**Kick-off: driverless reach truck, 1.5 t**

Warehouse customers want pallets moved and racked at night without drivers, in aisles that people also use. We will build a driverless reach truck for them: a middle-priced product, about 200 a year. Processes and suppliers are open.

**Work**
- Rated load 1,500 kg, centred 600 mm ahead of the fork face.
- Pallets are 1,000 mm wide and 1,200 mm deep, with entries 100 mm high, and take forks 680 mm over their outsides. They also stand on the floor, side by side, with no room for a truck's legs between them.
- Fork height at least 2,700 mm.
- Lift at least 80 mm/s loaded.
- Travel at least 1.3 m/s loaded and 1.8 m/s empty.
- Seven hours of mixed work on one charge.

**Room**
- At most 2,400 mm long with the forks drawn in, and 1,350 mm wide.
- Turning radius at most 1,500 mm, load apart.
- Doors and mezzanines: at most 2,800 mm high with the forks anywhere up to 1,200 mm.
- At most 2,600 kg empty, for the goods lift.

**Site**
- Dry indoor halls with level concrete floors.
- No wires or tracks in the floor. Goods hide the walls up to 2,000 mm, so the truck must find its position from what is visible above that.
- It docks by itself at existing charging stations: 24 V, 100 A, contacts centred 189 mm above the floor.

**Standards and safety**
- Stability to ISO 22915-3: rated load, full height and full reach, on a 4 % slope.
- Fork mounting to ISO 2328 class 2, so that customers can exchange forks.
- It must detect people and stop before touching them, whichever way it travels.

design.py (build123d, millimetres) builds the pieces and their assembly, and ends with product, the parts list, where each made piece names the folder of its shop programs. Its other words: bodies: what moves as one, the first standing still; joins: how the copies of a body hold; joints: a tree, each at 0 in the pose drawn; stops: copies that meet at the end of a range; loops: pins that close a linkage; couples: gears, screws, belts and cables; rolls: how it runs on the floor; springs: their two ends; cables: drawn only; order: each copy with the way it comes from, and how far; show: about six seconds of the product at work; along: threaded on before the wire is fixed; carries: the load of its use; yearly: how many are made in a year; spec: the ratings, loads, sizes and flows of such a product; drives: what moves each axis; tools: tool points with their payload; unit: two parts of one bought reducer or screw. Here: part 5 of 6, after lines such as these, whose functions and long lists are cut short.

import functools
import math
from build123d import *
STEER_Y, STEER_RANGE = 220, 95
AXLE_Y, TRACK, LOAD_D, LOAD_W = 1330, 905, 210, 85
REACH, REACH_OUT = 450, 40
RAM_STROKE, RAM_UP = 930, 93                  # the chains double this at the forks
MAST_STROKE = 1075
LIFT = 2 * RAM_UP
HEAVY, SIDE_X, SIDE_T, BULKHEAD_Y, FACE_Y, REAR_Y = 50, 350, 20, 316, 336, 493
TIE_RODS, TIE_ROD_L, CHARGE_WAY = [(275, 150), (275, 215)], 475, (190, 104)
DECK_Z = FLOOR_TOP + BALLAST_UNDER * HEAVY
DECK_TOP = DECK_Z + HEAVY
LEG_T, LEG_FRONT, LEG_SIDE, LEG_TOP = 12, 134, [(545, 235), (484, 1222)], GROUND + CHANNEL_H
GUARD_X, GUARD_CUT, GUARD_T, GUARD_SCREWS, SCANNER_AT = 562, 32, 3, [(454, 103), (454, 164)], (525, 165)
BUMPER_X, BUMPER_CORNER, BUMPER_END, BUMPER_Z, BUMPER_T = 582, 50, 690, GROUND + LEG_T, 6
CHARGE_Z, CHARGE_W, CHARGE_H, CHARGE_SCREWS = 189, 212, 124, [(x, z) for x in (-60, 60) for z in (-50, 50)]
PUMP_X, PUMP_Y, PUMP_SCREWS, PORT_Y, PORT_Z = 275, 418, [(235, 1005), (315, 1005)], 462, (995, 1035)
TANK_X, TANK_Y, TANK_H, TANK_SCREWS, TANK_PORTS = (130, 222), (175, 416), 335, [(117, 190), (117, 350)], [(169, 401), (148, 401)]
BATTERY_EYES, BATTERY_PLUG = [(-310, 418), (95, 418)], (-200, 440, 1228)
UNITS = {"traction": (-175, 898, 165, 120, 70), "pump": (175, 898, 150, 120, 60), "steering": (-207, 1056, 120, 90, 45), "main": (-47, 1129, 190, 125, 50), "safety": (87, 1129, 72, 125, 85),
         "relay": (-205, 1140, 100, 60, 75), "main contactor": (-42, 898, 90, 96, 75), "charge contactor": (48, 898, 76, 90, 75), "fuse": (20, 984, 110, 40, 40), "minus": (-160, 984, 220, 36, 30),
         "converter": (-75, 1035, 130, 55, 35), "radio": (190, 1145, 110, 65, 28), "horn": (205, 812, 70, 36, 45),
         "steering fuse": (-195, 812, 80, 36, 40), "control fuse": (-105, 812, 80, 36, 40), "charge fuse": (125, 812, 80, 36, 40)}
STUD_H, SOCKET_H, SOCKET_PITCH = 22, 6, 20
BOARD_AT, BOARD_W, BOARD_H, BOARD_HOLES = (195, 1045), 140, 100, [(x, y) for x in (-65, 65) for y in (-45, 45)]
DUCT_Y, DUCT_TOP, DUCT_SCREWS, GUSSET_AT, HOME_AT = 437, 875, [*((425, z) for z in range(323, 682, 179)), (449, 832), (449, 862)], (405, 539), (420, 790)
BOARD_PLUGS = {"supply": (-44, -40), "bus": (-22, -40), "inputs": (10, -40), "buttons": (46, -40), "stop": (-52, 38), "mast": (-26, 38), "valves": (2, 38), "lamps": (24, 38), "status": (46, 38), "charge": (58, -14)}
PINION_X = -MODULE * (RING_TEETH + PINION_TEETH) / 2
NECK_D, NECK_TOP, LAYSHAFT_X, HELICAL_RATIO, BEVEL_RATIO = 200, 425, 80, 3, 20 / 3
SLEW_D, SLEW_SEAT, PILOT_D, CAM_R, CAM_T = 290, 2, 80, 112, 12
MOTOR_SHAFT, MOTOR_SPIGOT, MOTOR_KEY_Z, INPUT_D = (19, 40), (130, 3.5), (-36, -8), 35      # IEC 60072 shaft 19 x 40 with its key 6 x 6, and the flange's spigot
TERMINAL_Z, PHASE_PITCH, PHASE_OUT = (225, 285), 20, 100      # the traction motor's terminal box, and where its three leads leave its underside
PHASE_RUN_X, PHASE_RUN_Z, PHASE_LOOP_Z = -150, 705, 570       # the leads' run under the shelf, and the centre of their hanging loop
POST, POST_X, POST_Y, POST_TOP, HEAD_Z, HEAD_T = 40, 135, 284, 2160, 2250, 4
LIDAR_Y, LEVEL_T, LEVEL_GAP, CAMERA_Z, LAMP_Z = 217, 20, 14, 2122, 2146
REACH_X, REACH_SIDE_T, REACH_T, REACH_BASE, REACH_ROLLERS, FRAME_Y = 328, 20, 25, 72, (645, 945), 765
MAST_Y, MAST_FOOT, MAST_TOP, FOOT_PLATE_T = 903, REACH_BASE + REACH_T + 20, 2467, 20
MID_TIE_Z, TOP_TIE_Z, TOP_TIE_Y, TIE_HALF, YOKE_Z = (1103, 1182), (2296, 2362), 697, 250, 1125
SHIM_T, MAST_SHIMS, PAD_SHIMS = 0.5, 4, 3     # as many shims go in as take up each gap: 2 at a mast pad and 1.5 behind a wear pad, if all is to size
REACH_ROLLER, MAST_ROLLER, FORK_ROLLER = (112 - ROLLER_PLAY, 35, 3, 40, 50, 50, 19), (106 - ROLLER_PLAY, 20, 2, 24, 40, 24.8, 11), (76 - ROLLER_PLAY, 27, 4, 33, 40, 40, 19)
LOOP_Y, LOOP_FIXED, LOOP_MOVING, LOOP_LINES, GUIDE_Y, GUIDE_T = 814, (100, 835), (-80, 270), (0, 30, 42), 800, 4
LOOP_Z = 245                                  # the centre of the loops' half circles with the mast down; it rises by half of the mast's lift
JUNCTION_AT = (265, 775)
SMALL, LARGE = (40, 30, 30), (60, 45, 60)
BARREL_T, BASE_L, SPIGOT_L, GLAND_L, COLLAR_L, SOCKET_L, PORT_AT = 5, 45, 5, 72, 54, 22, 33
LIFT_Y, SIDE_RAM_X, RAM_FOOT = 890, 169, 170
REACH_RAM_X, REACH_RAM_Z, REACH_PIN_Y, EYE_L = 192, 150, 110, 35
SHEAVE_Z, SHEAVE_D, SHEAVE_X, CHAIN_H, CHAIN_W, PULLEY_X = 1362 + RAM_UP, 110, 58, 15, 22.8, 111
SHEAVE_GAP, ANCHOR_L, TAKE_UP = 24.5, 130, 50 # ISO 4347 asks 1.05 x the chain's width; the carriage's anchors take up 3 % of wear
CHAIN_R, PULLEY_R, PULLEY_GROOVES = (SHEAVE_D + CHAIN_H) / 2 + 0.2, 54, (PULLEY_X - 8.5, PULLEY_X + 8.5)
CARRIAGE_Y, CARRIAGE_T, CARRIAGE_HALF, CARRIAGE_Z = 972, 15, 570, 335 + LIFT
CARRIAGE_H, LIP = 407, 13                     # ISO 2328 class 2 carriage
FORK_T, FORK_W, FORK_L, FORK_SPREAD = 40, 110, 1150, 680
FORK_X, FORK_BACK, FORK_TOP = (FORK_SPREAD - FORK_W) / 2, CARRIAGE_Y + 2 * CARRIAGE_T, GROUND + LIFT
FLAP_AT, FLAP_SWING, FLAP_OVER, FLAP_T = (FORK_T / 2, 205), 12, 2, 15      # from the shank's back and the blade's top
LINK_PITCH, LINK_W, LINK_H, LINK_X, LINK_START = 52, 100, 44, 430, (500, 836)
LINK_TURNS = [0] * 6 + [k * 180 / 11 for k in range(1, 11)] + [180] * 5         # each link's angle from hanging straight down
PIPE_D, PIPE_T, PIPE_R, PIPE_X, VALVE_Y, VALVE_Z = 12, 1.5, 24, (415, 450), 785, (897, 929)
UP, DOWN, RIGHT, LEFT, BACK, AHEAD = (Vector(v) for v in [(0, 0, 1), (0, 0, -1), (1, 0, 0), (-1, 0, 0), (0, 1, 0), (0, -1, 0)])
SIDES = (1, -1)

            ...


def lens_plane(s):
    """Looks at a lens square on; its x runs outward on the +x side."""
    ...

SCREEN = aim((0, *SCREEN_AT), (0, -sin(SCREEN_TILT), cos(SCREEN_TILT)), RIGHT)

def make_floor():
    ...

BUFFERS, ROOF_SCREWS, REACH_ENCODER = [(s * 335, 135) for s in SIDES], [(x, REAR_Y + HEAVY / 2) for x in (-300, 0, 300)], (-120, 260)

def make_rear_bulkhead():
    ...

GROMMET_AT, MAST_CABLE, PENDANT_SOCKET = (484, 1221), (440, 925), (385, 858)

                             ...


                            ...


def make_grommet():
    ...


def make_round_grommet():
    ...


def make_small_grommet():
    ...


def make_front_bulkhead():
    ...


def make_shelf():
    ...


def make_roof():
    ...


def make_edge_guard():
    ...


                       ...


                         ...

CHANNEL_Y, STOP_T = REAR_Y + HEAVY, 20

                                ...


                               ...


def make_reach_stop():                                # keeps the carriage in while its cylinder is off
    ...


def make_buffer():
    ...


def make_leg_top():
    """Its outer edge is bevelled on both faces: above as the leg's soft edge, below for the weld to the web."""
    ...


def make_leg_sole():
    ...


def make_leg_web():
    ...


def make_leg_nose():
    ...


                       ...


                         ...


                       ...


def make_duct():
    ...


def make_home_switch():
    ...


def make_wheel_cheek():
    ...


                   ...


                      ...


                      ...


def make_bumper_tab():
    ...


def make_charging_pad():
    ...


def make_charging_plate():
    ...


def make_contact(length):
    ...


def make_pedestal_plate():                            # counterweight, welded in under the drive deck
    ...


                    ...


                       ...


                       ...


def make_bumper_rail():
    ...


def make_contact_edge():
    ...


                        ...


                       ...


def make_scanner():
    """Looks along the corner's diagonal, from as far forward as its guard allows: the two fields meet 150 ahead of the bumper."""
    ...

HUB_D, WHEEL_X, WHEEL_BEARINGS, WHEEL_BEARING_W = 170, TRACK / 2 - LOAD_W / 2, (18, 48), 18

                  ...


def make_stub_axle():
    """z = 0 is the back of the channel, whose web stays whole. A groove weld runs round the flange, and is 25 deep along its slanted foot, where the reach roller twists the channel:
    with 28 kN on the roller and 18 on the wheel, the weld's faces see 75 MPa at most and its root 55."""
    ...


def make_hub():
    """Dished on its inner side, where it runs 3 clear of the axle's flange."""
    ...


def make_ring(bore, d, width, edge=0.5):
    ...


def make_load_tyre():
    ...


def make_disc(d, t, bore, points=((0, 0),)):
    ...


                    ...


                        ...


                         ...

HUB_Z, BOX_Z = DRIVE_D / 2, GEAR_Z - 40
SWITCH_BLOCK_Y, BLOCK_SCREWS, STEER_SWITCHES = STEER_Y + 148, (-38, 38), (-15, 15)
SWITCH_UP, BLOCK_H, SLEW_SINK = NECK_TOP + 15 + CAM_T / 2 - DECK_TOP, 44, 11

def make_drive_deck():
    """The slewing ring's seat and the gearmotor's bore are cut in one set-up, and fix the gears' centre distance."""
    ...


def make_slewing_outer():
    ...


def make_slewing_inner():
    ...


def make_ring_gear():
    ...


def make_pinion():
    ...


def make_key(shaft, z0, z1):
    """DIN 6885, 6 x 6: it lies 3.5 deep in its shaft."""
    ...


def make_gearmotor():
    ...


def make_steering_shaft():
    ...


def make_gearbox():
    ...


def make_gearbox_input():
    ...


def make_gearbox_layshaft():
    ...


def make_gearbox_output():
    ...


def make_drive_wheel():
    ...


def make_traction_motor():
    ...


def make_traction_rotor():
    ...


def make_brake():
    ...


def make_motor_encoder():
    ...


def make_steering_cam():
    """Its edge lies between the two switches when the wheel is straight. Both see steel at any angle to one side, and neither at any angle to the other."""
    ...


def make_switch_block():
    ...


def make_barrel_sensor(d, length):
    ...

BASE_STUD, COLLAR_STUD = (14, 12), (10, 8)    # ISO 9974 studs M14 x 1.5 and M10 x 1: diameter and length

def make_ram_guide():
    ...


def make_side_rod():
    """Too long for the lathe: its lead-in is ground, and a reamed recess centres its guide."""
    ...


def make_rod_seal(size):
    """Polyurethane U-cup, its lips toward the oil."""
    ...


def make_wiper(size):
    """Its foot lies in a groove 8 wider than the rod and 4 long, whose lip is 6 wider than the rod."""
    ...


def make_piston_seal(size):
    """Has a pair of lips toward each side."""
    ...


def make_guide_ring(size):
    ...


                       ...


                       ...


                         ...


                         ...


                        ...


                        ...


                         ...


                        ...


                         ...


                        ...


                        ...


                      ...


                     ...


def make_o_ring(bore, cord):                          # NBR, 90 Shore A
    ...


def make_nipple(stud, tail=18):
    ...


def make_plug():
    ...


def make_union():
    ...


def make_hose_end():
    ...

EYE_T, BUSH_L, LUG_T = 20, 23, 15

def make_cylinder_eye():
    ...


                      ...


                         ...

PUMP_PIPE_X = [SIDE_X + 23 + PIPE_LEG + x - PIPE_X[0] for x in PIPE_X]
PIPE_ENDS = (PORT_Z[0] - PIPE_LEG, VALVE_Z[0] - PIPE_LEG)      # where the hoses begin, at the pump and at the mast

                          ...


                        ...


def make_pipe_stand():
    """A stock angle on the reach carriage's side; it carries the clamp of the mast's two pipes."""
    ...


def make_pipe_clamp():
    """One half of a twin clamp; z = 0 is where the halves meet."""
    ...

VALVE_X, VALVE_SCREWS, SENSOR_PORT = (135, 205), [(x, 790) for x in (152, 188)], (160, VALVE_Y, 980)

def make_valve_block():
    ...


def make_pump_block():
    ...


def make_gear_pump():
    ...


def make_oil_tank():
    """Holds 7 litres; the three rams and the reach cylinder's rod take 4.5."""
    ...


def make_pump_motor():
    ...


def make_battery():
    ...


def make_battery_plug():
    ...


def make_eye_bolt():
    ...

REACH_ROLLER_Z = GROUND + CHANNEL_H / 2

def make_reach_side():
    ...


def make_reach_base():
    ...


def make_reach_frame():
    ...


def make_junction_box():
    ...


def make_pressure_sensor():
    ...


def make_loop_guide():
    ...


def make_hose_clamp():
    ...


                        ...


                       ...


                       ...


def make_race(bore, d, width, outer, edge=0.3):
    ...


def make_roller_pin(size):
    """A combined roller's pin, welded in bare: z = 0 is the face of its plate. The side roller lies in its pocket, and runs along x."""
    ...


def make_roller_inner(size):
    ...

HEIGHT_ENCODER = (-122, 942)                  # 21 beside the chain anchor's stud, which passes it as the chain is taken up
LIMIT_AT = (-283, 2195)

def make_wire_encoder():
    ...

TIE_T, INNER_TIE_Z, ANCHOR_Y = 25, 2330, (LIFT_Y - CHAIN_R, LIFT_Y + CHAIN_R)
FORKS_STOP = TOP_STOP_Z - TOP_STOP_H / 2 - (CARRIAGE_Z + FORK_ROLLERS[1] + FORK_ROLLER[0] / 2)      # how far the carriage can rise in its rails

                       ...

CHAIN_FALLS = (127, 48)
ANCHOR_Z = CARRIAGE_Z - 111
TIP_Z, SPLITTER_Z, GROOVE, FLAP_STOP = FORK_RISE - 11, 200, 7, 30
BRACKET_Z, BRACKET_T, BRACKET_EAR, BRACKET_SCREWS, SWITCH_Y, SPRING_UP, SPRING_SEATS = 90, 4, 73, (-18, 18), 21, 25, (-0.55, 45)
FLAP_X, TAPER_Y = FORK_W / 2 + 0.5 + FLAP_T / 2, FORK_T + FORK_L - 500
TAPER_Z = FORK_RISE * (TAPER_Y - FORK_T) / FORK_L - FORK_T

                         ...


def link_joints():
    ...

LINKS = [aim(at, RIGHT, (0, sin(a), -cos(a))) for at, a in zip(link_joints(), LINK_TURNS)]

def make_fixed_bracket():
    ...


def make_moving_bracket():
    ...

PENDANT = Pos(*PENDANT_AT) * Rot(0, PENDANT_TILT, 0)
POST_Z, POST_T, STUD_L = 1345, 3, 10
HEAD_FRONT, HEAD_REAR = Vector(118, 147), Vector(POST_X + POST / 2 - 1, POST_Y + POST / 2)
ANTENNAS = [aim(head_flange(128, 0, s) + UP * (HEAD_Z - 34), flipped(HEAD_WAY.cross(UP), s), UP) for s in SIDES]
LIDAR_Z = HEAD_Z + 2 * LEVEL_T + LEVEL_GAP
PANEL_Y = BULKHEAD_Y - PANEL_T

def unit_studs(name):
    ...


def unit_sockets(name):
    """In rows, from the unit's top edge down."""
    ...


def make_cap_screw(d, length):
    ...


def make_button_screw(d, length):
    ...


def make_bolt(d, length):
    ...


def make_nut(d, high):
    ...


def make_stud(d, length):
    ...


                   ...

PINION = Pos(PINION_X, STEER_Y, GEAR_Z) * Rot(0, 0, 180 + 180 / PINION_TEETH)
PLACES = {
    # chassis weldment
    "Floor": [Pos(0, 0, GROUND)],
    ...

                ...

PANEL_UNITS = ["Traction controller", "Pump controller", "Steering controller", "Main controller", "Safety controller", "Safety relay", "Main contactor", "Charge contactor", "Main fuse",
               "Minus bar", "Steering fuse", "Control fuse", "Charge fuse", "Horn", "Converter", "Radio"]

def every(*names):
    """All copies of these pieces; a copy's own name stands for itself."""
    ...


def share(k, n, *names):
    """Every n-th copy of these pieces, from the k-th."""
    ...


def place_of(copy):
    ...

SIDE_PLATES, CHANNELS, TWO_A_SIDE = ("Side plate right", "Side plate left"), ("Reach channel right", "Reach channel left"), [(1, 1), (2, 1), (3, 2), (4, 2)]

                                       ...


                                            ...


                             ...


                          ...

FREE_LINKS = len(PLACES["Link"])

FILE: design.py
JOINTS = [
    hinge("steering", "chassis", (0, STEER_Y, DECK_Z - 20), UP, range=[-STEER_RANGE, STEER_RANGE]),
    hinge("pinion", "chassis", (PINION_X, STEER_Y, DECK_TOP), UP),
    hinge("drive wheel", "steering", (66, STEER_Y, HUB_Z), RIGHT),
    hinge("layshaft", "steering", (LAYSHAFT_X, STEER_Y, BOX_Z), UP),
    hinge("traction rotor", "steering", (0, STEER_Y, NECK_TOP), UP),
    *axles("load wheel", "chassis", on_axle(LOAD_W / 2)),
    slide("reach", "chassis", (0, FRAME_Y, REACH_ROLLER_Z), BACK, REACH, REACH_OUT),
    *axles("reach roller", "reach", reach_stubs(20)), *side_axles("Reach side roller", "reach"),
    slide("inner mast", "reach", (0, MAST_Y, YOKE_Z), UP, MAST_STROKE, 0),
    *axles("mast roller", "inner mast", mast_stubs(12)), *side_axles("Mast side roller", "inner mast"),
    slide("ram", "inner mast", (0, LIFT_Y, YOKE_Z), UP, RAM_STROKE, RAM_UP),
    *axles("sheave", "ram", on_sheaves(SHEAVE_X)),
    hinge("cable pulley", "ram", (PULLEY_X, LIFT_Y, SHEAVE_Z), RIGHT),
    slide("forks", "inner mast", (0, MAST_Y, CARRIAGE_Z), UP, LIFT + FORKS_STOP, LIFT),
    *axles("fork roller", "forks", fork_stubs(18)), *side_axles("Fork side roller", "forks"),
    *(hinge(f"flap {k + 1}", "forks", inboard(s, FLAP_X, *FLAP_AT), RIGHT, range=[-FLAP_SWING - FLAP_OVER, 0]) for k, s in enumerate(SIDES)),
    *(hinge(f"link {k}", f"link {k - 1}" if k > 1 else "chassis", link_joints()[k], RIGHT, range=[s * 70 + LINK_TURNS[k - 1] - LINK_TURNS[k] for s in (-1, 1)], **{"limp" if k > 1 else "slack": True})
      for k in range(1, FREE_LINKS + 1)),
]


# ======================================================================== order of assembly
def put(way, travel, *names):
    return [{"put": every(*names), "from": numbers(way), "travel": travel}]


def lead(name, *moves):
    return [{"put": every(name), "path": [numbers(move) for move in moves]}]


def fit(travel, *names, against=False):
    """Each copy comes along its own axis; copies that come the same way share a step."""
    steps = {}
    for name in names:
        for copy in every(name):
            steps.setdefault((name, *numbers(place_of(copy).z_dir * (-1 if against else 1))), []).append(copy)
    return [{"put": copies, "from": way, "travel": travel} for (_, *way), copies in steps.items()]


def from_sides(travel, *names):
    """The odd copies from the right, the even ones from the left."""
    return [step for name in names for k, s in enumerate(SIDES) for step in put(RIGHT * s, travel, *share(k, 2, name))]


def first(*names): return [{"put": every(*names)}]
def group(name, *steps): return [{"group": name, "steps": [step for some in steps for step in some]}]
def seal(*names): return [{"put": every(*names), "in_place": "opened"}]
def rings(name, k, way, travel): return put(way, travel, f"{name} inner-{k}", f"{name} outer-{k}")


def rollers(name):
    """The pins are welded in, and have cooled, before the bearings go on."""
    stages = [["roller pin"], ["roller inner", "roller outer", "side roller"]]
    return [step for parts in stages for k in range(1, 5) for step in put(RIGHT if k < 3 else LEFT, 50, *(f"{name} {part}-{k}" for part in parts))]


def cylinder(name, size, k, barrel, piston, rod, screw, stroke, face_seal=None, *piston_rings):
    way, of = place_of(barrel).z_dir, lambda piece: f"{size} {piece}-{k}"
    return [*group(f"{name} rod", first(rod), put(-way, 20, face_seal) if face_seal else [], put(-way, 80, piston), put(-way, 100, screw), *(seal(ring) for ring in every(*piston_rings))),
            *group(f"{name} gland", first(of("gland")), seal(of("gland seal")), seal(of("rod seal")), seal(of("wiper"))),
            *group(name, first(barrel), put(-way, 30, of("base")), put(way, 30, of("collar")), put(way, stroke + 150, f"@{name} rod"), put(way, 250, f"@{name} gland"))]


def load_wheel(k, s):
    """Its bearings are pressed into the hub by their outer rings; then it slides onto the axle."""
    out = RIGHT * s
    return [*group(f"load wheel {k}", first(f"Hub-{k}", f"Load tyre-{k}"), rings("Wheel bearing", k, -out, 40), put(out, 70, f"Wheel spacer-{k}"), rings("Wheel bearing", k + 2, out, 60)),
            *put(out, 110, f"@load wheel {k}"), *put(out, 60, f"Axle washer-{k}")]


def sheave(k, s):
    out = RIGHT * s
    return [*put(out, 120, f"Sheave spacer-{k}"), *group(f"sheave {k}", first(f"Sheave-{k}"), rings("Sheave bearing", k, out, 40)), *put(out, 120, f"@sheave {k}")]


def fork(k, s):
    mine, two = lambda name: f"{name}-{k}", lambda name: (f"{name}-{2 * k - 1}", f"{name}-{2 * k}")
    return [*group(f"fork {k}", first(mine("Fork")), fit(60, mine("Tip sensor"), mine("Splitter")), put(LEFT * s, 40, mine("Load flap")), fit(40, *two("Flap screw")), put(AHEAD, 60, mine("Flap spring")),
                   put(AHEAD, 60, mine("Flap bracket")), fit(30, *two("Flap bracket screw")), put(LEFT * s, 40, mine("Flap switch")), fit(40, mine("Flap switch nut"))),
            *lead(f"@fork {k}", LEFT * s * FORK_X, UP * (LIP + 1), BACK * 200)]


def layers(name, travel): return [step for copy in every(name) for step in put(AHEAD, travel, copy)]


ORDER = [
    # the chassis is welded and painted
    *first("Floor"), *put(BACK, 60, "Rear bulkhead"), *put(RIGHT, 60, "Side plate right"), *put(LEFT, 60, "Side plate left"), *put(AHEAD, 200, "Shelf"), *put(AHEAD, 60, "Front bulkhead"),
    *put(UP, 100, "Floor lug"), *put(RIGHT, 30, "Weld nut"), *layers("Floor weight", 60), *(step for copy in every("Pedestal plate") for step in lead(copy, UP * 60, AHEAD * 450)), *put(AHEAD, 450, "Drive deck"), *put(UP, 340, "Pump ledge"),
    *put(BACK, 60, *CHANNELS), *from_sides(120, "Corner panel"), *put(AHEAD, 60, "Nose panel"), *put(AHEAD, 60, "Charging pad"), *put(AHEAD, 60, "Bumper tab"),
    *put(DOWN, 30, "Leg sole"), *put(UP, 140, "Leg weight", "Leg web", "Leg nose"), *from_sides(220, "Leg top"), *from_sides(100, "Stub axle", "Wheel cheek", "Fender", "Leg gusset"),
    *put(AHEAD, 60, "Upper lug"), *from_sides(60, "Lower lug"), *put(RIGHT, 60, "Fixed bracket"),
    # reach cylinder; the drive is offered up from below, with the chassis on stands
    *cylinder("reach cylinder", "Small", 1, "Reach barrel-1", "Reach piston-1", "Reach rod-1", "Piston screw-1", REACH, "Piston face seal-1", "Reach piston seal", "Reach guide ring"),
    *group("reach drive", first("@reach cylinder"), fit(40, "Eye stud", "Hose nipple", "Rod side nipple"), put(AHEAD, 40, "Cylinder eye-1"), put(BACK, 40, "Cylinder eye-2"), fit(40, "Eye bush")),
    *put(BACK, 520, "@reach drive"), *fit(90, "Cylinder bolt-1"),
    *group("gearbox", first("Gearbox case", "Gearbox input", "Gearbox layshaft", "Gearbox output"), put(UP, 150, "Ring gear"), put(UP, 150, "Slewing inner ring", "Slewing outer ring"), fit(90, "Ring gear screw"),
           put(LEFT, 120, "Drive wheel"), fit(110, "Wheel bolt")),
    *put(DOWN, 400, "@gearbox"), *fit(90, "Slewing screw"),
    *group("steering gear", first("Steering gearmotor", "Steering shaft"), put(Plane(PINION).x_dir, 40, "Pinion key"), put(DOWN, 40, "Pinion"), put(DOWN, 20, "End washer-1"), fit(40, "End screw-1")),
    *put(UP, 160, "@steering gear"), *fit(40, "Gearmotor screw"),
    *group("steering switches", first("Switch block"), fit(80, "Steering switch", against=True), fit(40, "Switch nut")), *put(UP, 60, "@steering switches"), *fit(70, "Switch block screw"),
    *group("traction motor", first("Traction motor", "Traction rotor", "Brake", "Motor encoder"), put(RIGHT, 30, "Motor key"), put(RIGHT, 90, "Steering cam")), *lead("@traction motor", UP * 45, AHEAD * 350), *fit(50, "Motor screw", "Cam screw"),
    *(step for k, s in enumerate(SIDES) for step in load_wheel(k + 1, s)), *fit(50, "Axle bolt", "Hub cap", "Hub cap screw"),
    # oil supply, piped while the battery's well is empty; then the counterweights and the battery
    *put(AHEAD, 450, "Oil tank"), *fit(40, "Tank screw"), *put(UP, 600, "Pump block", "Gear pump", "Pump motor"), *fit(80, "Pump screw", "Pipe union-1", "Pipe union-2"),
    *layers("Counterweight plate", 480), *layers("Top weight", 250), *fit(TIE_ROD_L + 25, "Tie rod"), *fit(60, "Tie rod washer", "Tie rod nut"),
    *group("battery", first("Battery"), fit(30, "Battery eye")), *put(UP, 600, "@battery"), *fit(80, "Battery screw"), *lead("Battery plug", AHEAD * 30, UP * 150),
    *put(RIGHT, 60, "Pressure pipe"), *put(RIGHT, 100, "Return pipe"), *put(DOWN, 20, "Hose end-1", "Hose end-2"), *fit(40, "Side grommet", "Round grommet", "Buffer", "Wire encoder-1", "Encoder screw-1", "Encoder screw-2"),
    *put(RIGHT, 60, "Duct"), *fit(50, "Duct sleeve", "Duct screw", "Home switch", "Home switch screw"),
    # the reach carriage rolls in from the legs' ends
    *group("reach carriage", first("Reach base"), put(UP, 60, "Reach frame"), from_sides(60, "Reach side"), put(UP, 100, "Carriage lug"), put(BACK, 60, "Loop guide"), rollers("Reach"),
           put(BACK, 60, "Valve block"), fit(50, "Valve screw", "Pipe union-3", "Pipe union-4", "Pressure sensor", "Junction box", "Junction screw", "Hose clamp-1", "Hose clamp screw-1", "Hose clamp screw-2")),
    *put(BACK, 900, "@reach carriage"), *fit(90, "Cylinder bolt-2"), *lead("Cylinder nut", RIGHT * 25, BACK * 250), *put(BACK, 60, "Reach stop"), *fit(50, "Reach stop screw"),
    # the mast is built up and lowered into it
    *(step for k in (1, 2) for step in cylinder(f"side ram {k}", "Small", k + 1, f"Side barrel-{k}", f"Ram guide-{k}", f"Side rod-{k}", f"Piston screw-{k + 1}", MAST_STROKE)),
    *cylinder("lift cylinder", "Large", 1, "Lift barrel-1", "Lift piston-1", "Lift rod-1", "Piston screw-4", RAM_STROKE, "Piston face seal-2", "Lift piston seal", "Lift guide ring"),
    *group("inner mast", first("Low tie"), put(BACK, 60, "Inner rail"), put(BACK, 60, "Ram seat"), put(AHEAD, 100, "Yoke", "Inner top tie", "Ram bracket"), put(AHEAD, 60, "Switch vane", "Ram web"),
           rollers("Mast"), lead("@lift cylinder", UP * (YOKE_Z + HEAVY + 5 - RAM_FOOT), BACK * 150), fit(60, "Ram seat screw", "Burst valve-3", "Breather")),
    *group("carriage", first("Carriage plate"), put(BACK, 40, "Lower bar", "Upper bar", "Middle bar"), from_sides(40, "End plate"), put(BACK, 80, "Carriage peg"), put(AHEAD, 40, "Cheek"),
           put(AHEAD, 130, "Anchor bracket"), rollers("Fork"), fit(30, "Lobe screw")),
    *group("crosshead", first("Crosshead"), put(RIGHT, 150, "Sheave axle"), *(sheave(k + 1, s) for k, s in enumerate(SIDES)), fit(80, "Sheave washer", "Sheave bolt", "Pulley spacer"),
           group("pulley", first("Cable pulley"), rings("Pulley bearing", 1, RIGHT, 50), rings("Pulley bearing", 2, RIGHT, 50), put(RIGHT, 20, "Pulley circlip")), put(RIGHT, 60, "@pulley"), fit(40, "End washer-2", "End screw-2"), put(DOWN, 40, "Crosshead stud")),
    *group("mast", first("Mast foot"), put(UP, 60, "Outer rail"), from_sides(40, "Mast pad", "Lifting lug"), put(BACK, 40, "Pad seat"), put(AHEAD, 60, "Tie block", "Brace side", "Limit pad", "Top tie"), put(AHEAD, 60, "Middle tie", "Brace bar"),
           put(AHEAD, 60, "X brace"), put(BACK, 120, "@side ram 1", "@side ram 2"), fit(50, "Limit switch", "Limit screw", "Wire encoder-2", "Encoder screw-3", "Encoder screw-4"),
           fit(50, "Ram foot screw", "Burst valve-1", "Burst valve-2", "Bleed plug"), put(UP, MAST_TOP, "@inner mast"), fit(70, "Ram top screw"), fit(40, "Hose clamp-2", "Hose clamp screw-3", "Hose clamp screw-4"),
           put(UP, 150, "Wear pad"), *(put(UP, 150, *every("Pad shim")[2 * k:2 * k + 2]) for k in range(PAD_SHIMS)), fit(30, "Wear pad screw"),
           put(UP, MAST_TOP - CARRIAGE_Z + 100, "@carriage"), fit(40, "Carriage stop", "Carriage stop screw"),
           lead("@crosshead", UP * 50, BACK * 200), put(UP, 20, "Anchor lock nut-5", "Anchor lock nut-6"), put(UP, ANCHOR_L + 10, "Chain anchor"),
           *(lead(f"{nut}-{k}", DOWN * (100 if k < 3 else 50), (AHEAD if k < 3 else BACK) * 200) for nut in ("Anchor nut", "Anchor lock nut") for k in range(1, 5)),
           put(UP, 220, "Leaf chain"), fit(40, "Chain guard", "Crosshead ears", "Chain guard screw")),
    *lead("@mast", UP * 15, BACK * 400), *(step for k in range(0, 4 * MAST_SHIMS, 2) for step in put(UP if k % 4 else BACK, 170, *every("Mast shim")[k:k + 2])), *fit(60, "Mast washer", "Mast bolt"),
    *put(RIGHT, 60, "Moving bracket", "Pipe stand"), *fit(40, "Bracket screw"), *put(BACK, 30, "Pipe clamp-1"), *put(RIGHT, 60, "Mast pressure pipe"), *put(RIGHT, 100, "Mast return pipe"),
    *put(BACK, 30, "Pipe clamp-2"), *fit(45, "Pipe clamp screw"),
    *put(RIGHT, 120, "End link"), *fit(30, "End link screw"), *put(DOWN, 20, "Hose end-3", "Hose end-4"), *(step for copy in every("Link") for step in seal(copy)),
    *(step for k, s in enumerate(SIDES) for step in fork(k + 1, s)), *fit(50, "Fork screw"),

    *group("backrest", first("Backrest bow"), put(BACK, 60, "Backrest rail"), put(BACK, 60, "Backrest slat", "Backrest loop")), *put(UP, 900, "@backrest"), *fit(40, "Backrest washer", "Backrest bolt"),
    # electrics and sensors
    *group("panel", first("Electrical panel"), fit(40, *PANEL_UNITS, "Unit screw", "Board spacer", "Board", "Board screw")), *lead("@panel", AHEAD * 10, UP * 65, AHEAD * 260), *fit(40, "Panel screw"),
    *put(RIGHT, 100, "Switch panel right"), *put(LEFT, 100, "Switch panel left"), *fit(30, "Switch panel screw"), *fit(50, "Button", "Key switch"), *fit(35, "Button nut", against=True),
    *group("sensor frame", first("Post foot"), put(AHEAD, 60, "Post"), put(AHEAD, 60, "Cross plate"), put(UP, 100, "Head"),
           group("lidar", first("Level top"), put(UP, 40, "Lidar base", "Lidar housing", "Lidar window", "Lidar cap"), fit(40, "Lidar screw")),
           fit(40, "Level base", "Level base screw", "Level ball", "Level spring"), put(UP, 40, "@lidar"), fit(55, "Level screw"), put(AHEAD, 60, "Camera", "Camera dome"), fit(30, "Camera screw", "Antenna"),
           *(put(place_of(f"Line lamp-{k}").z_dir, 40, f"Line lamp-{k}", f"Line lamp lens-{k}") for k in (1, 2, 3)),
           *(lead(f"Stud nut-{k + 1}", LEFT * s * 14, UP * 40, BACK * 100) for k, s in enumerate(SIDES)), fit(20, "Stud nut-3", "Stud nut-4", "Stud nut-5")),
    *put(AHEAD, 100, "@sensor frame"), *fit(18, "Post grommet"), *group("roof", first("Roof"), put(AHEAD, 50, "Edge guard")), *put(UP, 20, "@roof"),
    *fit(50, "Foot screw", "Roof screw", "Pendant holder", "Holder screw"), *put(Plane(PENDANT).x_dir, 100, "Pendant", "Keypad"),
    *fit(20, "Small grommet"), *from_sides(100, "Scanner"), *fit(40, "Scanner screw", "Guard right", "Guard left", "Guard washer", "Guard screw"), *put(AHEAD, 60, "Charging plate", "Long contact", "Short contact"), *fit(40, "Charging screw"),
    *put(AHEAD, 720, "Bumper rail"), *fit(25, "Bumper screw"), *put(AHEAD, 720, "Contact edge"),
    # console and cover
    *group("console", first("Console"), fit(50, "Status lamp", "Stop button"), fit(35, "Console nut", against=True), put(lens_plane(1).z_dir, 40, "Lens right"), put(lens_plane(-1).z_dir, 40, "Lens left"),
           fit(100, "Screen pod"), fit(30, "Pod screw"), put(Plane(SCREEN).z_dir, 50, "Screen", "Screen glass"), fit(30, "Screen screw")),
    *put(AHEAD, 260, "@console"), *fit(30, "Console sleeve", "Console screw"), *group("cover", first("Cover"), fit(20, "Cover rest"), put(BACK, 100, "Edge trim right", "Edge trim left")), *put(AHEAD, 400, "@cover"), *fit(30, "Cover sleeve", "Cover screw"),
]


# ======================================================================== cables, hoses and chain falls
def cable(d, finish, *runs):
    """A run is a body and the corners that are fast to it, each rounded; [point, direction] is passed as it stands. Bare corners lie on the chassis."""
    points = [(run[0], p) for run in (run if isinstance(run, tuple) and isinstance(run[0], str) else ("chassis", run) for run in runs) for p in run[1:]]
    at = [Vector(p[0] if isinstance(p, list) else p) for _, p in points]
    through = []
    for k, (body, p) in enumerate(points):
        before, after = at[k] - at[max(k - 1, 0)], at[min(k + 1, len(at) - 1)] - at[k]
        if isinstance(p, list) or k in (0, len(at) - 1):
            through.append((body, at[k], p[1] if isinstance(p, list) else before + after))
        else:
            room = min(before.length * (0.9 if k == 1 else 0.49), after.length * (0.9 if k == len(at) - 2 else 0.49))
            back = min(max(3.5 * d * tan(before.get_angle(after) / 2), 2 * d), room)
            through += [(body, at[k] - before.normalized() * back, before), (body, at[k] + after.normalized() * back, after)]
    return {"d": d, "finish": finish, "through": [[body, numbers(p), numbers(Vector(way).normalized())] for body, p, way in through]}


def on_face(name, at, out):
    x, z, _, _, depth = UNITS[name]
    return Vector(x + at[0], PANEL_Y - depth - out, z + at[1])


def stud(name, k): return on_face(name, unit_studs(name)[k], STUD_H)
def socket(name, use): return on_face(name, unit_sockets(name)[use], SOCKET_H)
def plug(name, x=0): return Vector(BOARD_AT[0] + BOARD_PLUGS[name][0] + x, PANEL_Y - 11.6, BOARD_AT[1] + BOARD_PLUGS[name][1])
def off(terminal, y): return [terminal, Vector(terminal.X, y, terminal.Z)]
def into(terminal, y): return off(terminal, y)[::-1]
def jumper(d, finish, a, b, y): return cable(d, finish, *off(a, y), *into(b, y))
def over_panel(x): return [(x, 250, 1196), (x, 290, 1230)]
def under_shelf(x, y): return [(x, y, 730), (x * 0.75, 345, 730), (x * 0.75, 300, 730), (x * 0.75, 285, 774), (x * 0.63, 252, 776), (x * 0.63, 215, 784)]
def up_post(s, x): return [(s * 172 + x, 205, 1196), *over_panel(s * 172 + x), (s * 172 + x, 354, 1230), (s * POST_X + x, 354, 1262), (s * POST_X + x, 354, POST_Z + 20), (s * POST_X + x, POST_Y, POST_Z + 20)]
def up_skirt(s, y): return [(s * 425, y, 150), (s * 358, y, 150), (s * 352, y - 15, 400), (s * 349, y - 62, 610), (s * 336, y - 66, 850), (s * 285, y - 75, 895), (s * 285, y - 75, 990)]


def from_charger(s, aside=0):
    """Through the charging pad and up the slot in the counterweights; the pilot lead runs that far beside its power lead."""
    x, y = s * (CHARGE_WAY[0] + aside), CHARGE_WAY[1]
    return [(s * 85, 40, CHARGE_Z - aside), (s * 85, 84, CHARGE_Z - aside), (x, y - 20, CHARGE_Z + 15 - aside), (x, y, 290), (x, y, 860)]


def traction_lead(k):
    """From its controller under the shelf to the rear bulkhead, where it is tied, and through a hanging loop up into the motor's terminal box."""
    run, x, fixed, moving = PHASE_RUN_X + 14 * (k - 1), PHASE_PITCH * (k - 1), REAR_Y - 7, STEER_Y + PHASE_OUT
    start, r = stud("traction", k + 2), (fixed - moving) / 2
    return cable(11, ORANGE, start, (run, 178, start.Z), (run, 178, PHASE_RUN_Z), (run, 370 - 10 * k, PHASE_RUN_Z), (x, fixed, PHASE_RUN_Z),
                 [(x, fixed, PHASE_LOOP_Z), DOWN], [(x, fixed - r, PHASE_LOOP_Z - r), AHEAD], ("steering", [(x, moving, PHASE_LOOP_Z), UP], (x, moving, NECK_TOP + TERMINAL_Z[0])))


def tail(copy): return [place_of(copy).from_local_coords((0, 0, z)) for z in (-36, -56)]


def in_chain(x):
    bodies = ["chassis", *(f"link {k + 1}" for k in range(FREE_LINKS)), "reach"]
    return [(body, [(x, *tuple(link.from_local_coords((LINK_PITCH / 2, 0, 0)))[1:]), link.x_dir]) for body, link in zip(bodies, map(Plane, LINKS))]


def junction(x, y=790): return Vector(JUNCTION_AT[0] + x, y, JUNCTION_AT[1] + 38)


def loop(k, before, after):
    """Line k from the reach carriage down through its clamp, round the hanging loop, and up through the inner mast's clamp."""
    fixed, moving = LOOP_FIXED[0] - LOOP_LINES[k], LOOP_MOVING[0] + LOOP_LINES[k]
    r = (fixed - moving) / 2
    bend = [[(fixed, LOOP_Y, LOOP_Z), DOWN], [(fixed - r, LOOP_Y, LOOP_Z - r), LEFT], [(moving, LOOP_Y, LOOP_Z), UP]]
    return [("reach", *before, (fixed, LOOP_Y, LOOP_FIXED[1] + 65 + 7 * k), [(fixed, LOOP_Y, LOOP_FIXED[1] - 15), DOWN], *bend),
            ("inner mast", [(moving, LOOP_Y, LOOP_MOVING[1] - 15), UP], (moving, LOOP_Y, LOOP_MOVING[1] + 70), *after)]


def fork_cable(k, x, s):
    front, rear, top = LIFT_Y - PULLEY_R, LIFT_Y + PULLEY_R, LOOP_FIXED[1] + 65 + 7 * k
    before = [junction(-10 * k), junction(-10 * k) + UP * 30, (JUNCTION_AT[0] - 10 * k, 752, top), (LOOP_FIXED[0] - LOOP_LINES[k], 752, top)]
    after = [(LOOP_MOVING[0] + LOOP_LINES[k], front, 420 - 15 * k), (x, front, 480 - 15 * k), [(x, front, YOKE_Z + HEAVY), UP]]
    return cable(6, WIRE, *loop(k, before, after), ("ram", [(x, front, SHEAVE_Z), UP], [(x, LIFT_Y, SHEAVE_Z + PULLEY_R), BACK], [(x, rear, SHEAVE_Z), DOWN]),
                 ("forks", (x, rear, CARRIAGE_Z + 20), (x, 982, CARRIAGE_Z - 12), (x, 985, FORK_TOP + SPLITTER_Z + 10 * k - 15), (s * (FORK_X - 32) + 18, 985, FORK_TOP + SPLITTER_Z), (s * (FORK_X - 14) + 18, 985, FORK_TOP + SPLITTER_Z)))


def into_side_ram(s):
    """Under the inner mast's low tie, and in one sweep square onto the ram's burst valve."""
    return [[(s * 52, 838, 128), BACK], [(s * 66, 874, 136), (s * 2, 2, 1)], [(s * (SIDE_RAM_X - 51), LIFT_Y, MAST_FOOT + PORT_AT), RIGHT * s]]


def tip_lead(s):
    """From the splitter into the fork's groove, round the heel and along under the blade."""
    on, deep, tip = lambda x, y, z: Vector(s * FORK_X + x, FORK_BACK + y, FORK_TOP + z), GROOVE / 2, FORK_T + FORK_L
    return cable(5, WIRE, ("forks", on(18, -12, SPLITTER_Z - 14), on(0, -8, SPLITTER_Z - 32), on(0, deep, SPLITTER_Z - 55), [on(0, deep, -5), DOWN], [on(0, 35, deep - FORK_T + 0.8), BACK],
                           on(0, TAPER_Y, TAPER_Z + deep), on(0, tip - 140, TIP_Z - 11 - deep), on(0, tip - 85, TIP_Z - 0.5), on(0, tip - 49, TIP_Z)))


def flap_lead(s):
    splitter = Vector(s * FORK_X + 18, FORK_BACK - 19, FORK_TOP + SPLITTER_Z - 14)
    return cable(4, WIRE, ("forks", splitter, splitter + DOWN * 25, inboard(s, 90, -12, 150), inboard(s, 125, SWITCH_Y, 130), inboard(s, 125, SWITCH_Y, BRACKET_Z), inboard(s, BRACKET_EAR + 29, SWITCH_Y, BRACKET_Z)))


# Rails. 24 V, 275 A with all three motors at their rated power and 450 A for seconds: battery, its plug (the isolator), 70 mm2 leads, main fuse (300 A), main contactor (400 A),
#   then 35 mm2 to the traction (250 A) and pump (300 A) controllers. Each return has a stud of its own on the minus bar, and 70 mm2 go from there to the battery.
#   24 V, 50 A: traction controller's plus stud, steering fuse, steering controller.  24 V, 100 A: charging plate, charge contactor, charge fuse, main fuse.
#   24 V, 8 A: main fuse, control fuse, key switch, converter. Its isolated output feeds the board, the main and safety controllers and the radio, and its 0 V takes the horn's return.
#   24 V, 3.2 A for the four valve coils: from the board's "stop" plug through the safety relay's contacts and back; the coils have no other plus.
# Traction motor: three leads from its controller, which also has its brake and encoder. Steering motor and encoder: steering controller. Pump motor: pump controller.
# Both stop buttons, both scanners, the contact edge and the second channels of the traction and steering encoders: safety controller. From speed and steering angle it picks
#   the scanners' fields: 3.0 m long at 2.0 m/s, 1.9 at 1.5, 1.0 at 1.0 and 0.3 at 0.3, for a laden stop at 0.83 m/s2 after 0.15 s. A warning field half as long again slows the truck first.
#   Forks first it goes at 0.3 m/s at most, on the tip sensors.
# The safety controller works the safety relay. That drops the main contactor (whose mirror contact is read back), so that the brake closes,
#   takes the enable from the traction and pump controllers as its second channel, and opens the valves' rail, so that the lowering valve shuts.
# Charging: the battery's BMS gives state of charge and charge permit by CAN, through the plug's signal contacts, to the main controller, which passes them to the charger by radio.
#   The charger bridges the plate's two short contacts, and the charge contactor's coil has its plus only through that bridge, so the long contacts are dead unless the truck is docked.
#   The board's "charge" plug reads the bridge and the contactor's mirror contact.
# Reach valves, line lamps, status lamps, charge contactor: outputs of the board. Steering and home switches, buttons: its inputs.
# The board's "mast" plug feeds one 14-core cable through the energy chain to the junction box: the lift and lowering coils with their rail, sensor supply and ground,
#   limit switch, two tip sensors, two flap switches, the pressure sensor that weighs the load, and CAN for the height encoder.
#   If the forks land and the chains go slack, the pressure falls under the empty carriage's, and the lowering valve is shut.
# Lidar, camera, screen, pendant, horn, reach encoder, radio: main controller, which reaches the controllers, the board and the height encoder by CAN.
WIRE, RED, ORANGE, GREY = "black rubber", "red rubber", "orange rubber", "grey rubber"
PLUS, SWITCHED, FUSED, HANDS = stud("traction", 0), stud("main contactor", 0), stud("fuse", 1), ("right", "left")
MINUS = {use: stud("minus", k) for k, use in enumerate(("steering", "battery", "traction", "charger", "converter", "pump"))}
CHAIN_END, TOP = link_joints()[-1].Y, POST_TOP + 25
CABLES = [
    # power
    *(cable(d, finish, (BATTERY_PLUG[0] + x, BATTERY_PLUG[1] - 55, BATTERY_PLUG[2]), (BATTERY_PLUG[0] + x, 285, BATTERY_PLUG[2]), (BATTERY_PLUG[0] + x, y, 1185), *into(end, y))
      for d, finish, x, y, end in [(15, RED, 16, 180, stud("fuse", 0)), (15, WIRE, -16, 165, MINUS["battery"]), (6, GREY, 0, 205, socket("main", "battery"))]),
    jumper(15, RED, FUSED, stud("main contactor", 1), 160), jumper(11, RED, SWITCHED, PLUS, 145), jumper(11, RED, SWITCHED, stud("pump", 0), 130),
    jumper(11, WIRE, MINUS["traction"], stud("traction", 1), 175), jumper(11, WIRE, MINUS["pump"], stud("pump", 1), 180),
    jumper(6, RED, PLUS, stud("steering fuse", 1), 190), jumper(6, RED, stud("steering fuse", 0), stud("steering", 0), 200), jumper(6, WIRE, MINUS["steering"], stud("steering", 1), 215),
    jumper(9, RED, stud("charge contactor", 0), stud("charge fuse", 0), 180), jumper(9, RED, stud("charge fuse", 1), FUSED, 195),
    *(cable(9, finish, *from_charger(s), *into(end, 150)) for s, finish, end in [(1, RED, stud("charge contactor", 1)), (-1, WIRE, MINUS["charger"])]),
    jumper(4, RED, stud("main contactor", 1), stud("control fuse", 0), 195), jumper(4, WIRE, MINUS["converter"], stud("converter", 1), 225),
    *(cable(4, RED, *tail("Key switch-1"), (268, 200, z), *into(end, 200)) for z, end in [(860, stud("control fuse", 1)), (985, stud("converter", 0))]),
    *(jumper(5, GREY, socket("converter", name), plug("supply") + AHEAD * 5 if name == "board" else socket(name, "supply"), 200) for name in ("board", "main", "safety", "radio")),
    # motors; the traction leads hang behind the motor, away from the panel's live studs, in a loop that is still slack at full lock
    *(traction_lead(k) for k in range(3)),
    *(cable(6, GREY, *off(start, 196), (x, 196, 962), (x, 205, 860), ("steering", (3 * x, STEER_Y, z + 40), (3 * x, STEER_Y, z)))
      for start, x, z in [(socket("traction", "encoder"), -3, 805), (socket("safety", "speed"), 4, 805), (socket("traction", "brake"), 14, 775)]),
    *(cable(d, finish, *off(end, 195), (-200 + x, 185, 1000), (-200 + x, 190, 720), (PINION_X + x, 295, 680), (PINION_X + x, 295, 595), (PINION_X + x, STEER_Y + 42, 595))
      for d, finish, x, end in [(6, ORANGE, -9, stud("steering", 2)), (6, ORANGE, -3, stud("steering", 3)), (5, GREY, 3, socket("steering", "encoder")), (5, GREY, 9, socket("safety", "angle"))]),
    *(cable(11, ORANGE, *off(stud("pump", k), 180), (x, 180, 1196), *over_panel(x), (x, y, 1226), (PUMP_X - 80, y, 1225)) for k, x, y in [(0, 32, PUMP_Y - 16), (2, 18, PUMP_Y + 16)]),
    # control
    *(jumper(5, GREY, socket("main", name), socket(name, use), 195) for name, use in [("traction", "bus"), ("steering", "bus"), ("pump", "bus"), ("safety", "main"), ("radio", "main")]),
    jumper(5, GREY, socket("main", "board"), plug("bus") + AHEAD * 5, 195), jumper(5, GREY, socket("safety", "relay"), socket("relay", "safety"), 190),
    jumper(4, GREY, socket("relay", "contactor"), socket("main contactor", "coil"), 205), *(jumper(4, GREY, socket("relay", name), socket(name, "enable"), 200) for name in ("traction", "pump")),
    jumper(5, GREY, socket("relay", "valves"), plug("stop"), 205), jumper(3, RED, socket("main", "horn"), stud("horn", 0), 205), jumper(3, WIRE, stud("horn", 1), socket("converter", "horn"), 200),
    jumper(4, GREY, plug("valves", -3), socket("charge contactor", "coil"), 205), jumper(4, GREY, plug("charge", 3), socket("charge contactor", "read-back"), 200),
    cable(4, GREY, *from_charger(1, 6.5), *into(plug("charge", -3), 150)),
    *(cable(5, GREY, (x, STEER_Y + CAM_R + 69, DECK_TOP + SWITCH_UP), (x, 435 + x / 3, DECK_TOP + SWITCH_UP), (x / 3 - 170, 435 + x / 3, DECK_TOP + SWITCH_UP), *under_shelf(x / 3 - 170, 435 + x / 3), (-125, 175, 850), *into(plug("inputs", x / 3), 205)) for x in STEER_SWITCHES),
    *(cable(5, GREY, *off(plug("valves", x), 235), (180 + x, 225, 1196), *over_panel(180 + x), (180 + x, 373, 1230), (x * -5 + 175, 373, 1100), (x * -5 + 175, 373, z), *end) for x, z, end in [(0, 1047, []), (7, 989, [(150, 373, 989)])]),
    *(cable(4, GREY, *tail(f"Button-{k + 1}"), (268 * (1 if k < 3 else -1), 220, 985), *into(plug("buttons"), 205)) for k in range(4)),
    *(cable(5, GREY, *tail(f"Stop button-{k + 1}"), (s * 258, 195, 1150), *into(socket("safety", f"{HANDS[k]} stop"), 195)) for k, s in enumerate(SIDES)),
    *(cable(4, GREY, *tail(f"Status lamp-{k + 1}"), *into(plug("status"), 200)) for k in range(2)),
    cable(7, GREY, *off(socket("main", "screen"), 185), (0, 185, 1180), (0, 185, 1231)),
    *(cable(6, GREY, (s * (SCANNER_AT[0] - 18), SCANNER_AT[1] + 18, 150), (s * 470, 220, 150), *up_skirt(s, 242), *into(socket("safety", f"{hand} scanner"), 170)) for s, hand in zip(SIDES, HANDS)),
    cable(4, GREY, (BUMPER_X - 18, 224, 86), (500, 224, 100), *up_skirt(1, 236), *into(socket("safety", "edge"), 160)),
    cable(5, GREY, (REACH_ENCODER[0] - 35, 575, 260), (-190, 575, 260), (-190, 465, 260), *under_shelf(-190, 465), (-110, 200, 800), *into(socket("main", "reach"), 200)),
    cable(5, "white rubber", (*HOME_AT, LEG_TOP + 25), (420, 790, 250), (420, 860, 305), (420, 770, 305), (448, 640, 210), (448, 437, 210), (383, 437, 210), (383, 437, 890), (404, 445, 905), (398, 442, 922), (326, 442, 922),
          *under_shelf(326, 442), *into(plug("inputs", 3), 205)),
    cable(12, WIRE, (436, 376, 898), (425, 350, 640), (414, 350, 295), (414, 272, 295), (410, 325, 640), (416, *PENDANT_SOCKET), (378, *PENDANT_SOCKET)),
    cable(6, GREY, (378, *PENDANT_SOCKET), (326, *PENDANT_SOCKET), *under_shelf(326, 385), (120, 195, 800), *into(socket("main", "pendant"), 195)),
    # sensor frame
    cable(7, WIRE, *off(socket("main", "lidar"), 195), *up_post(1, 0), (POST_X, POST_Y, TOP), (0, 285, 2205), (0, 290, LIDAR_Z + 10), (0, LIDAR_Y + 53, LIDAR_Z + 10)),
    cable(6, WIRE, *off(socket("main", "camera"), 205), *up_post(-1, 0), (-POST_X, POST_Y, TOP), (-60, 296, TOP), (0, 296, CAMERA_Z), (0, POST_Y - POST / 2, CAMERA_Z)),
    *(cable(3, WIRE, *off(plug("lamps", 4 * s), 205), *up_post(s, 6 * s), (s * (POST_X - 4), POST_Y, LAMP_Z), (s * (POST_X + POST / 2 - STUD_L), POST_Y, LAMP_Z)) for s in SIDES),
    cable(3, WIRE, *off(plug("lamps"), 205), *up_post(1, -6), (POST_X - 6, POST_Y, TOP + 15), (0, 185, HEAD_Z - 22), (0, HEAD_FRONT.Y + STUD_L, HEAD_Z - 22)),
    *(cable(3, WIRE, *off(socket("radio", f"{hand} antenna"), 205), *up_post(s, -6 * s), (s * (POST_X - 6), POST_Y, POST_TOP + 12), *(Plane(at).from_local_coords((0, 0, -z)) for z in (36, STUD_L))) for s, hand, at in zip(SIDES, HANDS, ANTENNAS)),
    # through the energy chain to the mast
    cable(10, GREY, *off(plug("mast"), 205), *under_shelf(324, 436)[::-1], (324, 436, 927), (402, 436, 927), (397, 500, 885), *in_chain(397),
          ("reach", (397, CHAIN_END, 868), (397, 808, 868), junction(18) + UP * 55, junction(18))),
    cable(6, WIRE, ("reach", junction(5, 795), junction(5, 795) + UP * 60, (VALVE_X[1], 795, 873))),
    cable(4, WIRE, ("reach", junction(8, 775), (JUNCTION_AT[0] + 8, 760, 900), (JUNCTION_AT[0], 760, 1065), Vector(SENSOR_PORT) + UP * 85, Vector(SENSOR_PORT) + UP * 52)),
    cable(5, WIRE, ("reach", junction(-2, 775), (JUNCTION_AT[0] - 2, 772, 845), (235, 750, 875), (-296, 750, 875), (-296, 832, 1000), (-296, 832, 2080), (-292, 815, 2130), (-292, 815, LIMIT_AT[1] - 33))),
    cable(5, WIRE, ("reach", (JUNCTION_AT[0], 772, JUNCTION_AT[1] - 38), (JUNCTION_AT[0], 772, 310), (140, 772, 300), (140, 772, 110), (-110, 772, 110), (-112, 800, 126), (-112, HEIGHT_ENCODER[1] - 25, 126))),
    *(fork_cable(k, x, s) for k, x, s in zip((1, 2), PULLEY_GROOVES, SIDES[::-1])), *(tip_lead(s) for s in SIDES), *(flap_lead(s) for s in SIDES),
    # oil hoses; those under pressure are compact wire-braid hose for 21 MPa, which bends to R40
    *(cable(d, WIRE, (x, y, DECK_TOP + TANK_H + 8), [(x, y, z - (end - x)), UP], [(end, y, z), RIGHT]) for d, (x, y), z, end in zip((22, 12), TANK_PORTS, (915, 1010), (PUMP_X - 40, PUMP_X - 75))),
    *(cable(14, WIRE, [(start, PORT_Y, PIPE_ENDS[0] - 43), DOWN], *in_chain(x), ("reach", [(x, CHAIN_END, PIPE_ENDS[1] - 43), UP])) for start, x in zip(PUMP_PIPE_X, PIPE_X)),
    cable(12, WIRE, (PUMP_X - 75, 435, 1000), (152, 435, 1000), (175, 440, 300), (REACH_RAM_X, 178, 260), (REACH_RAM_X, 178, 201)),
    cable(12, WIRE, (PUMP_X - 75, 458, 1030), (152, 458, 1030), (185, 455, 254), (REACH_RAM_X, 711, 254), (REACH_RAM_X, 711, 206)),
    cable(12, WIRE, ("reach", (188, 795, 770), (188, 795, 450), (144, 785, 330), [(144, 785, 170), DOWN], [(102, 785, 128), LEFT], *into_side_ram(1))),
    cable(12, WIRE, ("reach", (152, 785, 770), (152, 785, 450), (140, 803, 330), (140, 803, 110), [(50, 786, 110), LEFT], [(0, 786, 119), (-4, 0, 1)], *into_side_ram(-1))),
    cable(14, WIRE, *loop(0, [(VALVE_X[0], 790, LOOP_FIXED[1] + 100)], [(-112, LIFT_Y, LOOP_MOVING[1] + 70), (-112, LIFT_Y, RAM_FOOT + PORT_AT), (-61, LIFT_Y, RAM_FOOT + PORT_AT)])),
    cable(1, "steel", (REACH_ENCODER[0], CHANNEL_Y + 78, 251), ("reach", (REACH_ENCODER[0], FRAME_Y - 20, 251))),
    cable(1, "steel", ("reach", (HEIGHT_ENCODER[0], 951, MAST_FOOT + 78)), ("forks", (HEIGHT_ENCODER[0], 951, ANCHOR_Z))),
    *(cable(16, "blackened steel", (body, (s * SHEAVE_X, y, z + HEAVY + 40)), ("ram", (s * SHEAVE_X, y, SHEAVE_Z - fall)))
      for s in SIDES for body, y, z, fall in zip(("inner mast", "forks"), ANCHOR_Y, (YOKE_Z, ANCHOR_Z + TAKE_UP), CHAIN_FALLS)),
]


def copies(name, piece):
    return [at * piece for at in PLACES[name]]


if __name__ == "__main__":
    assembly = Compound(children=[
        *copies("Floor", make_floor()),  # Floor
        *copies("Rear bulkhead", make_rear_bulkhead()),  # Rear bulkhead
        *copies("Side plate right", make_side_plate_right()),  # Side plate right
        *copies("Side plate left", make_side_plate_left()),  # Side plate left
        *copies("Front bulkhead", make_front_bulkhead()),  # Front bulkhead
        *copies("Shelf", make_shelf()),  # Shelf
        *copies("Nose panel", make_nose_panel()),  # Nose panel
        *copies("Corner panel", make_corner_panel()),  # Corner panel
        *copies("Charging pad", make_charging_pad()),  # Charging pad
        *copies("Bumper tab", make_bumper_tab()),  # Bumper tab
        *copies("Reach channel right", make_reach_channel_right()),  # Reach channel right
        *copies("Reach channel left", make_reach_channel_left()),  # Reach channel left
        *copies("Leg sole", make_leg_sole()),  # Leg sole
        *copies("Leg weight", make_leg_weight()),  # Leg weight
        *copies("Leg web", make_leg_web()),  # Leg web
        *copies("Leg nose", make_leg_nose()),  # Leg nose
        *copies("Leg top", make_leg_top()),  # Leg top
        *copies("Wheel cheek", make_wheel_cheek()),  # Wheel cheek
        *copies("Stub axle", make_stub_axle()),  # Stub axle
        *copies("Fender", make_fender()),  # Fender
        *copies("Leg gusset", make_leg_gusset()),  # Leg gusset
        *copies("Upper lug", make_upper_lug()),  # Upper lug
        *copies("Lower lug", make_lower_lug()),  # Lower lug
        *copies("Floor lug", make_floor_lug()),  # Floor lug
        *copies("Weld nut", make_nut(16, 13)),  # Weld nut
        *copies("Floor weight", make_floor_weight()),  # Floor weight
        *copies("Pedestal plate", make_pedestal_plate()),  # Pedestal plate
        *copies("Pump ledge", make_pump_ledge()),  # Pump ledge
        *copies("Fixed bracket", make_fixed_bracket()),  # Fixed bracket
        *copies("Counterweight plate", make_ballast()),  # Counterweight plate
        *copies("Top weight", make_top_weight()),  # Top weight
        *copies("Tie rod", make_stud(20, TIE_ROD_L)),  # Tie rod
        *copies("Tie rod washer", make_disc(37, 3, 21)),  # Tie rod washer
        *copies("Tie rod nut", make_nut(20, 18)),  # Tie rod nut
        *copies("Roof", make_roof()),  # Roof
        *copies("Edge guard", make_edge_guard()),  # Edge guard
        *copies("Roof screw", make_button_screw(6, 12)),  # Roof screw
        *copies("Buffer", make_buffer()),  # Buffer
        *copies("Reach stop", make_reach_stop()),  # Reach stop
        *copies("Reach stop screw", make_cap_screw(10, 30)),  # Reach stop screw
        *copies("Bumper rail", make_bumper_rail()),  # Bumper rail
        *copies("Bumper screw", make_cap_screw(5, 12)),  # Bumper screw
        *copies("Contact edge", make_contact_edge()),  # Contact edge
        *copies("Guard right", make_guard_right()),  # Guard right
        *copies("Guard left", make_guard_left()),  # Guard left
        *copies("Guard washer", make_disc(24, 2, 8.4)),  # Guard washer
        *copies("Guard screw", make_button_screw(8, 16)),  # Guard screw
        *copies("Scanner", make_scanner()),  # Scanner
        *copies("Scanner screw", make_button_screw(5, 20)),  # Scanner screw
        *copies("Charging plate", make_charging_plate()),  # Charging plate
        *copies("Long contact", make_contact(136)),  # Long contact
        *copies("Short contact", make_contact(46)),  # Short contact
        *copies("Charging screw", make_cap_screw(5, 25)),  # Charging screw
        *copies("Duct", make_duct()),  # Duct
        *copies("Duct sleeve", make_disc(10, 23, 6.4)),  # Duct sleeve
        *copies("Duct screw", make_button_screw(6, 35)),  # Duct screw
        *copies("Home switch", make_home_switch()),  # Home switch
        *copies("Home switch screw", make_cap_screw(5, 35)),  # Home switch screw
        *copies("Side grommet", make_grommet()),  # Side grommet
        *copies("Round grommet", make_round_grommet()),  # Round grommet
        *copies("Small grommet", make_small_grommet()),  # Small grommet
        *copies("Wheel bearing inner", make_race(40, 80, WHEEL_BEARING_W, False)),  # Wheel bearing inner
        *copies("Wheel spacer", make_wheel_spacer()),  # Wheel spacer
        *copies("Axle washer", make_axle_washer()),  # Axle washer

        *copies("Axle bolt", make_bolt(12, 25)),  # Axle bolt
        *copies("Wheel bearing outer", make_race(40, 80, WHEEL_BEARING_W, True)),  # Wheel bearing outer
        *copies("Hub", make_hub()),  # Hub
        *copies("Load tyre", make_load_tyre()),  # Load tyre
        *copies("Hub cap", make_hub_cap()),  # Hub cap
        *copies("Hub cap screw", make_button_screw(6, 12)),  # Hub cap screw
        *copies("Drive deck", make_drive_deck()),  # Drive deck
        *copies("Slewing outer ring", make_slewing_outer()),  # Slewing outer ring
        *copies("Slewing screw", make_cap_screw(10, 60)),  # Slewing screw
        *copies("Steering gearmotor", make_gearmotor()),  # Steering gearmotor
        *copies("Gearmotor screw", make_cap_screw(8, 25)),  # Gearmotor screw
        *copies("Switch block", make_switch_block()),  # Switch block
        *copies("Switch block screw", make_cap_screw(6, 55)),  # Switch block screw
        *copies("Steering switch", make_barrel_sensor(12, 68)),  # Steering switch
        *copies("Switch nut", make_nut(12, 4)),  # Switch nut
        *copies("Steering shaft", make_steering_shaft()),  # Steering shaft
        *copies("Pinion key", make_key(20, 2, 22)),  # Pinion key
        *copies("Pinion", make_pinion()),  # Pinion
        *copies("End washer", make_end_washer()),  # End washer
        *copies("End screw", make_cap_screw(8, 20)),  # End screw
        *copies("Slewing inner ring", make_slewing_inner()),  # Slewing inner ring
        *copies("Ring gear", make_ring_gear()),  # Ring gear
        *copies("Gearbox case", make_gearbox()),  # Gearbox case
        *copies("Ring gear screw", make_cap_screw(8, 80)),  # Ring gear screw
        *copies("Traction motor", make_traction_motor()),  # Traction motor
        *copies("Brake", make_brake()),  # Brake
        *copies("Motor encoder", make_motor_encoder()),  # Motor encoder
        *copies("Motor screw", make_cap_screw(8, 30)),  # Motor screw
        *copies("Steering cam", make_steering_cam()),  # Steering cam
        *copies("Cam screw", make_cap_screw(8, 40)),  # Cam screw
        *copies("Traction rotor", make_traction_rotor()),  # Traction rotor
        *copies("Motor key", make_key(MOTOR_SHAFT[0], *MOTOR_KEY_Z)),  # Motor key
        *copies("Gearbox input", make_gearbox_input()),  # Gearbox input
        *copies("Gearbox layshaft", make_gearbox_layshaft()),  # Gearbox layshaft
        *copies("Gearbox output", make_gearbox_output()),  # Gearbox output
        *copies("Drive wheel", make_drive_wheel()),  # Drive wheel
        *copies("Wheel bolt", make_bolt(12, 30)),  # Wheel bolt
        *copies("Small base", make_small_base()),  # Small base
        *copies("Reach barrel", make_reach_barrel()),  # Reach barrel
        *copies("Side barrel", make_side_barrel()),  # Side barrel
        *copies("Small collar", make_small_collar()),  # Small collar
        *copies("Small gland", make_small_gland()),  # Small gland
        *copies("Small gland seal", make_o_ring(42, 2)),  # Small gland seal
        *copies("Small rod seal", make_rod_seal(SMALL)),  # Small rod seal
        *copies("Small wiper", make_wiper(SMALL)),  # Small wiper
        *copies("Reach piston", make_reach_piston()),  # Reach piston
        *copies("Reach piston seal", make_piston_seal(SMALL)),  # Reach piston seal
        *copies("Reach guide ring", make_guide_ring(SMALL)),  # Reach guide ring
        *copies("Piston face seal", make_o_ring(21, 2)),  # Piston face seal
        *copies("Ram guide", make_ram_guide()),  # Ram guide
        *copies("Reach rod", make_reach_rod()),  # Reach rod
        *copies("Side rod", make_side_rod()),  # Side rod
        *copies("Piston screw", make_cap_screw(12, 35)),  # Piston screw
        *copies("Cylinder eye", make_cylinder_eye()),  # Cylinder eye
        *copies("Eye stud", make_stud(12, 30)),  # Eye stud
        *copies("Eye bush", make_ring(17, 22, BUSH_L, 0.3)),  # Eye bush
        *copies("Cylinder bolt", make_bolt(16, 70)),  # Cylinder bolt
        *copies("Cylinder nut", make_nut(16, 14.8)),  # Cylinder nut
        *copies("Hose nipple", make_nipple(BASE_STUD)),  # Hose nipple
        *copies("Rod side nipple", make_nipple(COLLAR_STUD)),  # Rod side nipple
        *copies("Burst valve", make_nipple(BASE_STUD)),  # Burst valve
        *copies("Bleed plug", make_plug()),  # Bleed plug
        *copies("Breather", make_nipple(COLLAR_STUD, 4)),  # Breather
        *copies("Large base", make_large_base()),  # Large base
        *copies("Lift barrel", make_lift_barrel()),  # Lift barrel
        *copies("Large collar", make_large_collar()),  # Large collar
        *copies("Large gland", make_large_gland()),  # Large gland
        *copies("Large gland seal", make_o_ring(62, 2)),  # Large gland seal
        *copies("Large rod seal", make_rod_seal(LARGE)),  # Large rod seal
        *copies("Large wiper", make_wiper(LARGE)),  # Large wiper
        *copies("Lift piston", make_lift_piston()),  # Lift piston
        *copies("Lift piston seal", make_piston_seal(LARGE)),  # Lift piston seal
        *copies("Lift guide ring", make_guide_ring(LARGE)),  # Lift guide ring
        *copies("Lift rod", make_lift_rod()),  # Lift rod
        *copies("Pump block", make_pump_block()),  # Pump block
        *copies("Gear pump", make_gear_pump()),  # Gear pump
        *copies("Pump motor", make_pump_motor()),  # Pump motor
        *copies("Pump screw", make_cap_screw(10, 65)),  # Pump screw
        *copies("Oil tank", make_oil_tank()),  # Oil tank
        *copies("Tank screw", make_cap_screw(8, 20)),  # Tank screw
        *copies("Pipe union", make_union()),  # Pipe union
        *copies("Pressure pipe", make_pressure_pipe()),  # Pressure pipe
        *copies("Return pipe", make_return_pipe()),  # Return pipe
        *copies("Hose end", make_hose_end()),  # Hose end
        *copies("Battery", make_battery()),  # Battery
        *copies("Battery screw", make_cap_screw(10, 65)),  # Battery screw
        *copies("Battery eye", make_eye_bolt()),  # Battery eye
        *copies("Battery plug", make_battery_plug()),  # Battery plug
        *copies("Wire encoder", make_wire_encoder()),  # Wire encoder
        *copies("Encoder screw", make_cap_screw(5, 12)),  # Encoder screw
        *copies("Reach base", make_reach_base()),  # Reach base
        *copies("Reach side", make_reach_side()),  # Reach side
        *copies("Reach frame", make_reach_frame()),  # Reach frame
        *copies("Carriage lug", make_carriage_lug()),  # Carriage lug
        *copies("Moving bracket", make_moving_bracket()),  # Moving bracket
        *copies("Pipe stand", make_pipe_stand()),  # Pipe stand
        *copies("Bracket screw", make_cap_screw(8, 20)),  # Bracket screw
        *copies("Pipe clamp", make_pipe_clamp()),  # Pipe clamp
        *copies("Pipe clamp screw", make_cap_screw(6, 35)),  # Pipe clamp screw
        *copies("Reach roller inner", make_roller_inner(REACH_ROLLER)),  # Reach roller inner
        *copies("Reach roller pin", make_roller_pin(REACH_ROLLER)),  # Reach roller pin
        *copies("Valve block", make_valve_block()),  # Valve block
        *copies("Valve screw", make_cap_screw(8, 35)),  # Valve screw
        *copies("Pressure sensor", make_pressure_sensor()),  # Pressure sensor
        *copies("Junction box", make_junction_box()),  # Junction box
        *copies("Junction screw", make_cap_screw(5, 16)),  # Junction screw
        *copies("Loop guide", make_loop_guide()),  # Loop guide
        *copies("Hose clamp", make_hose_clamp()),  # Hose clamp
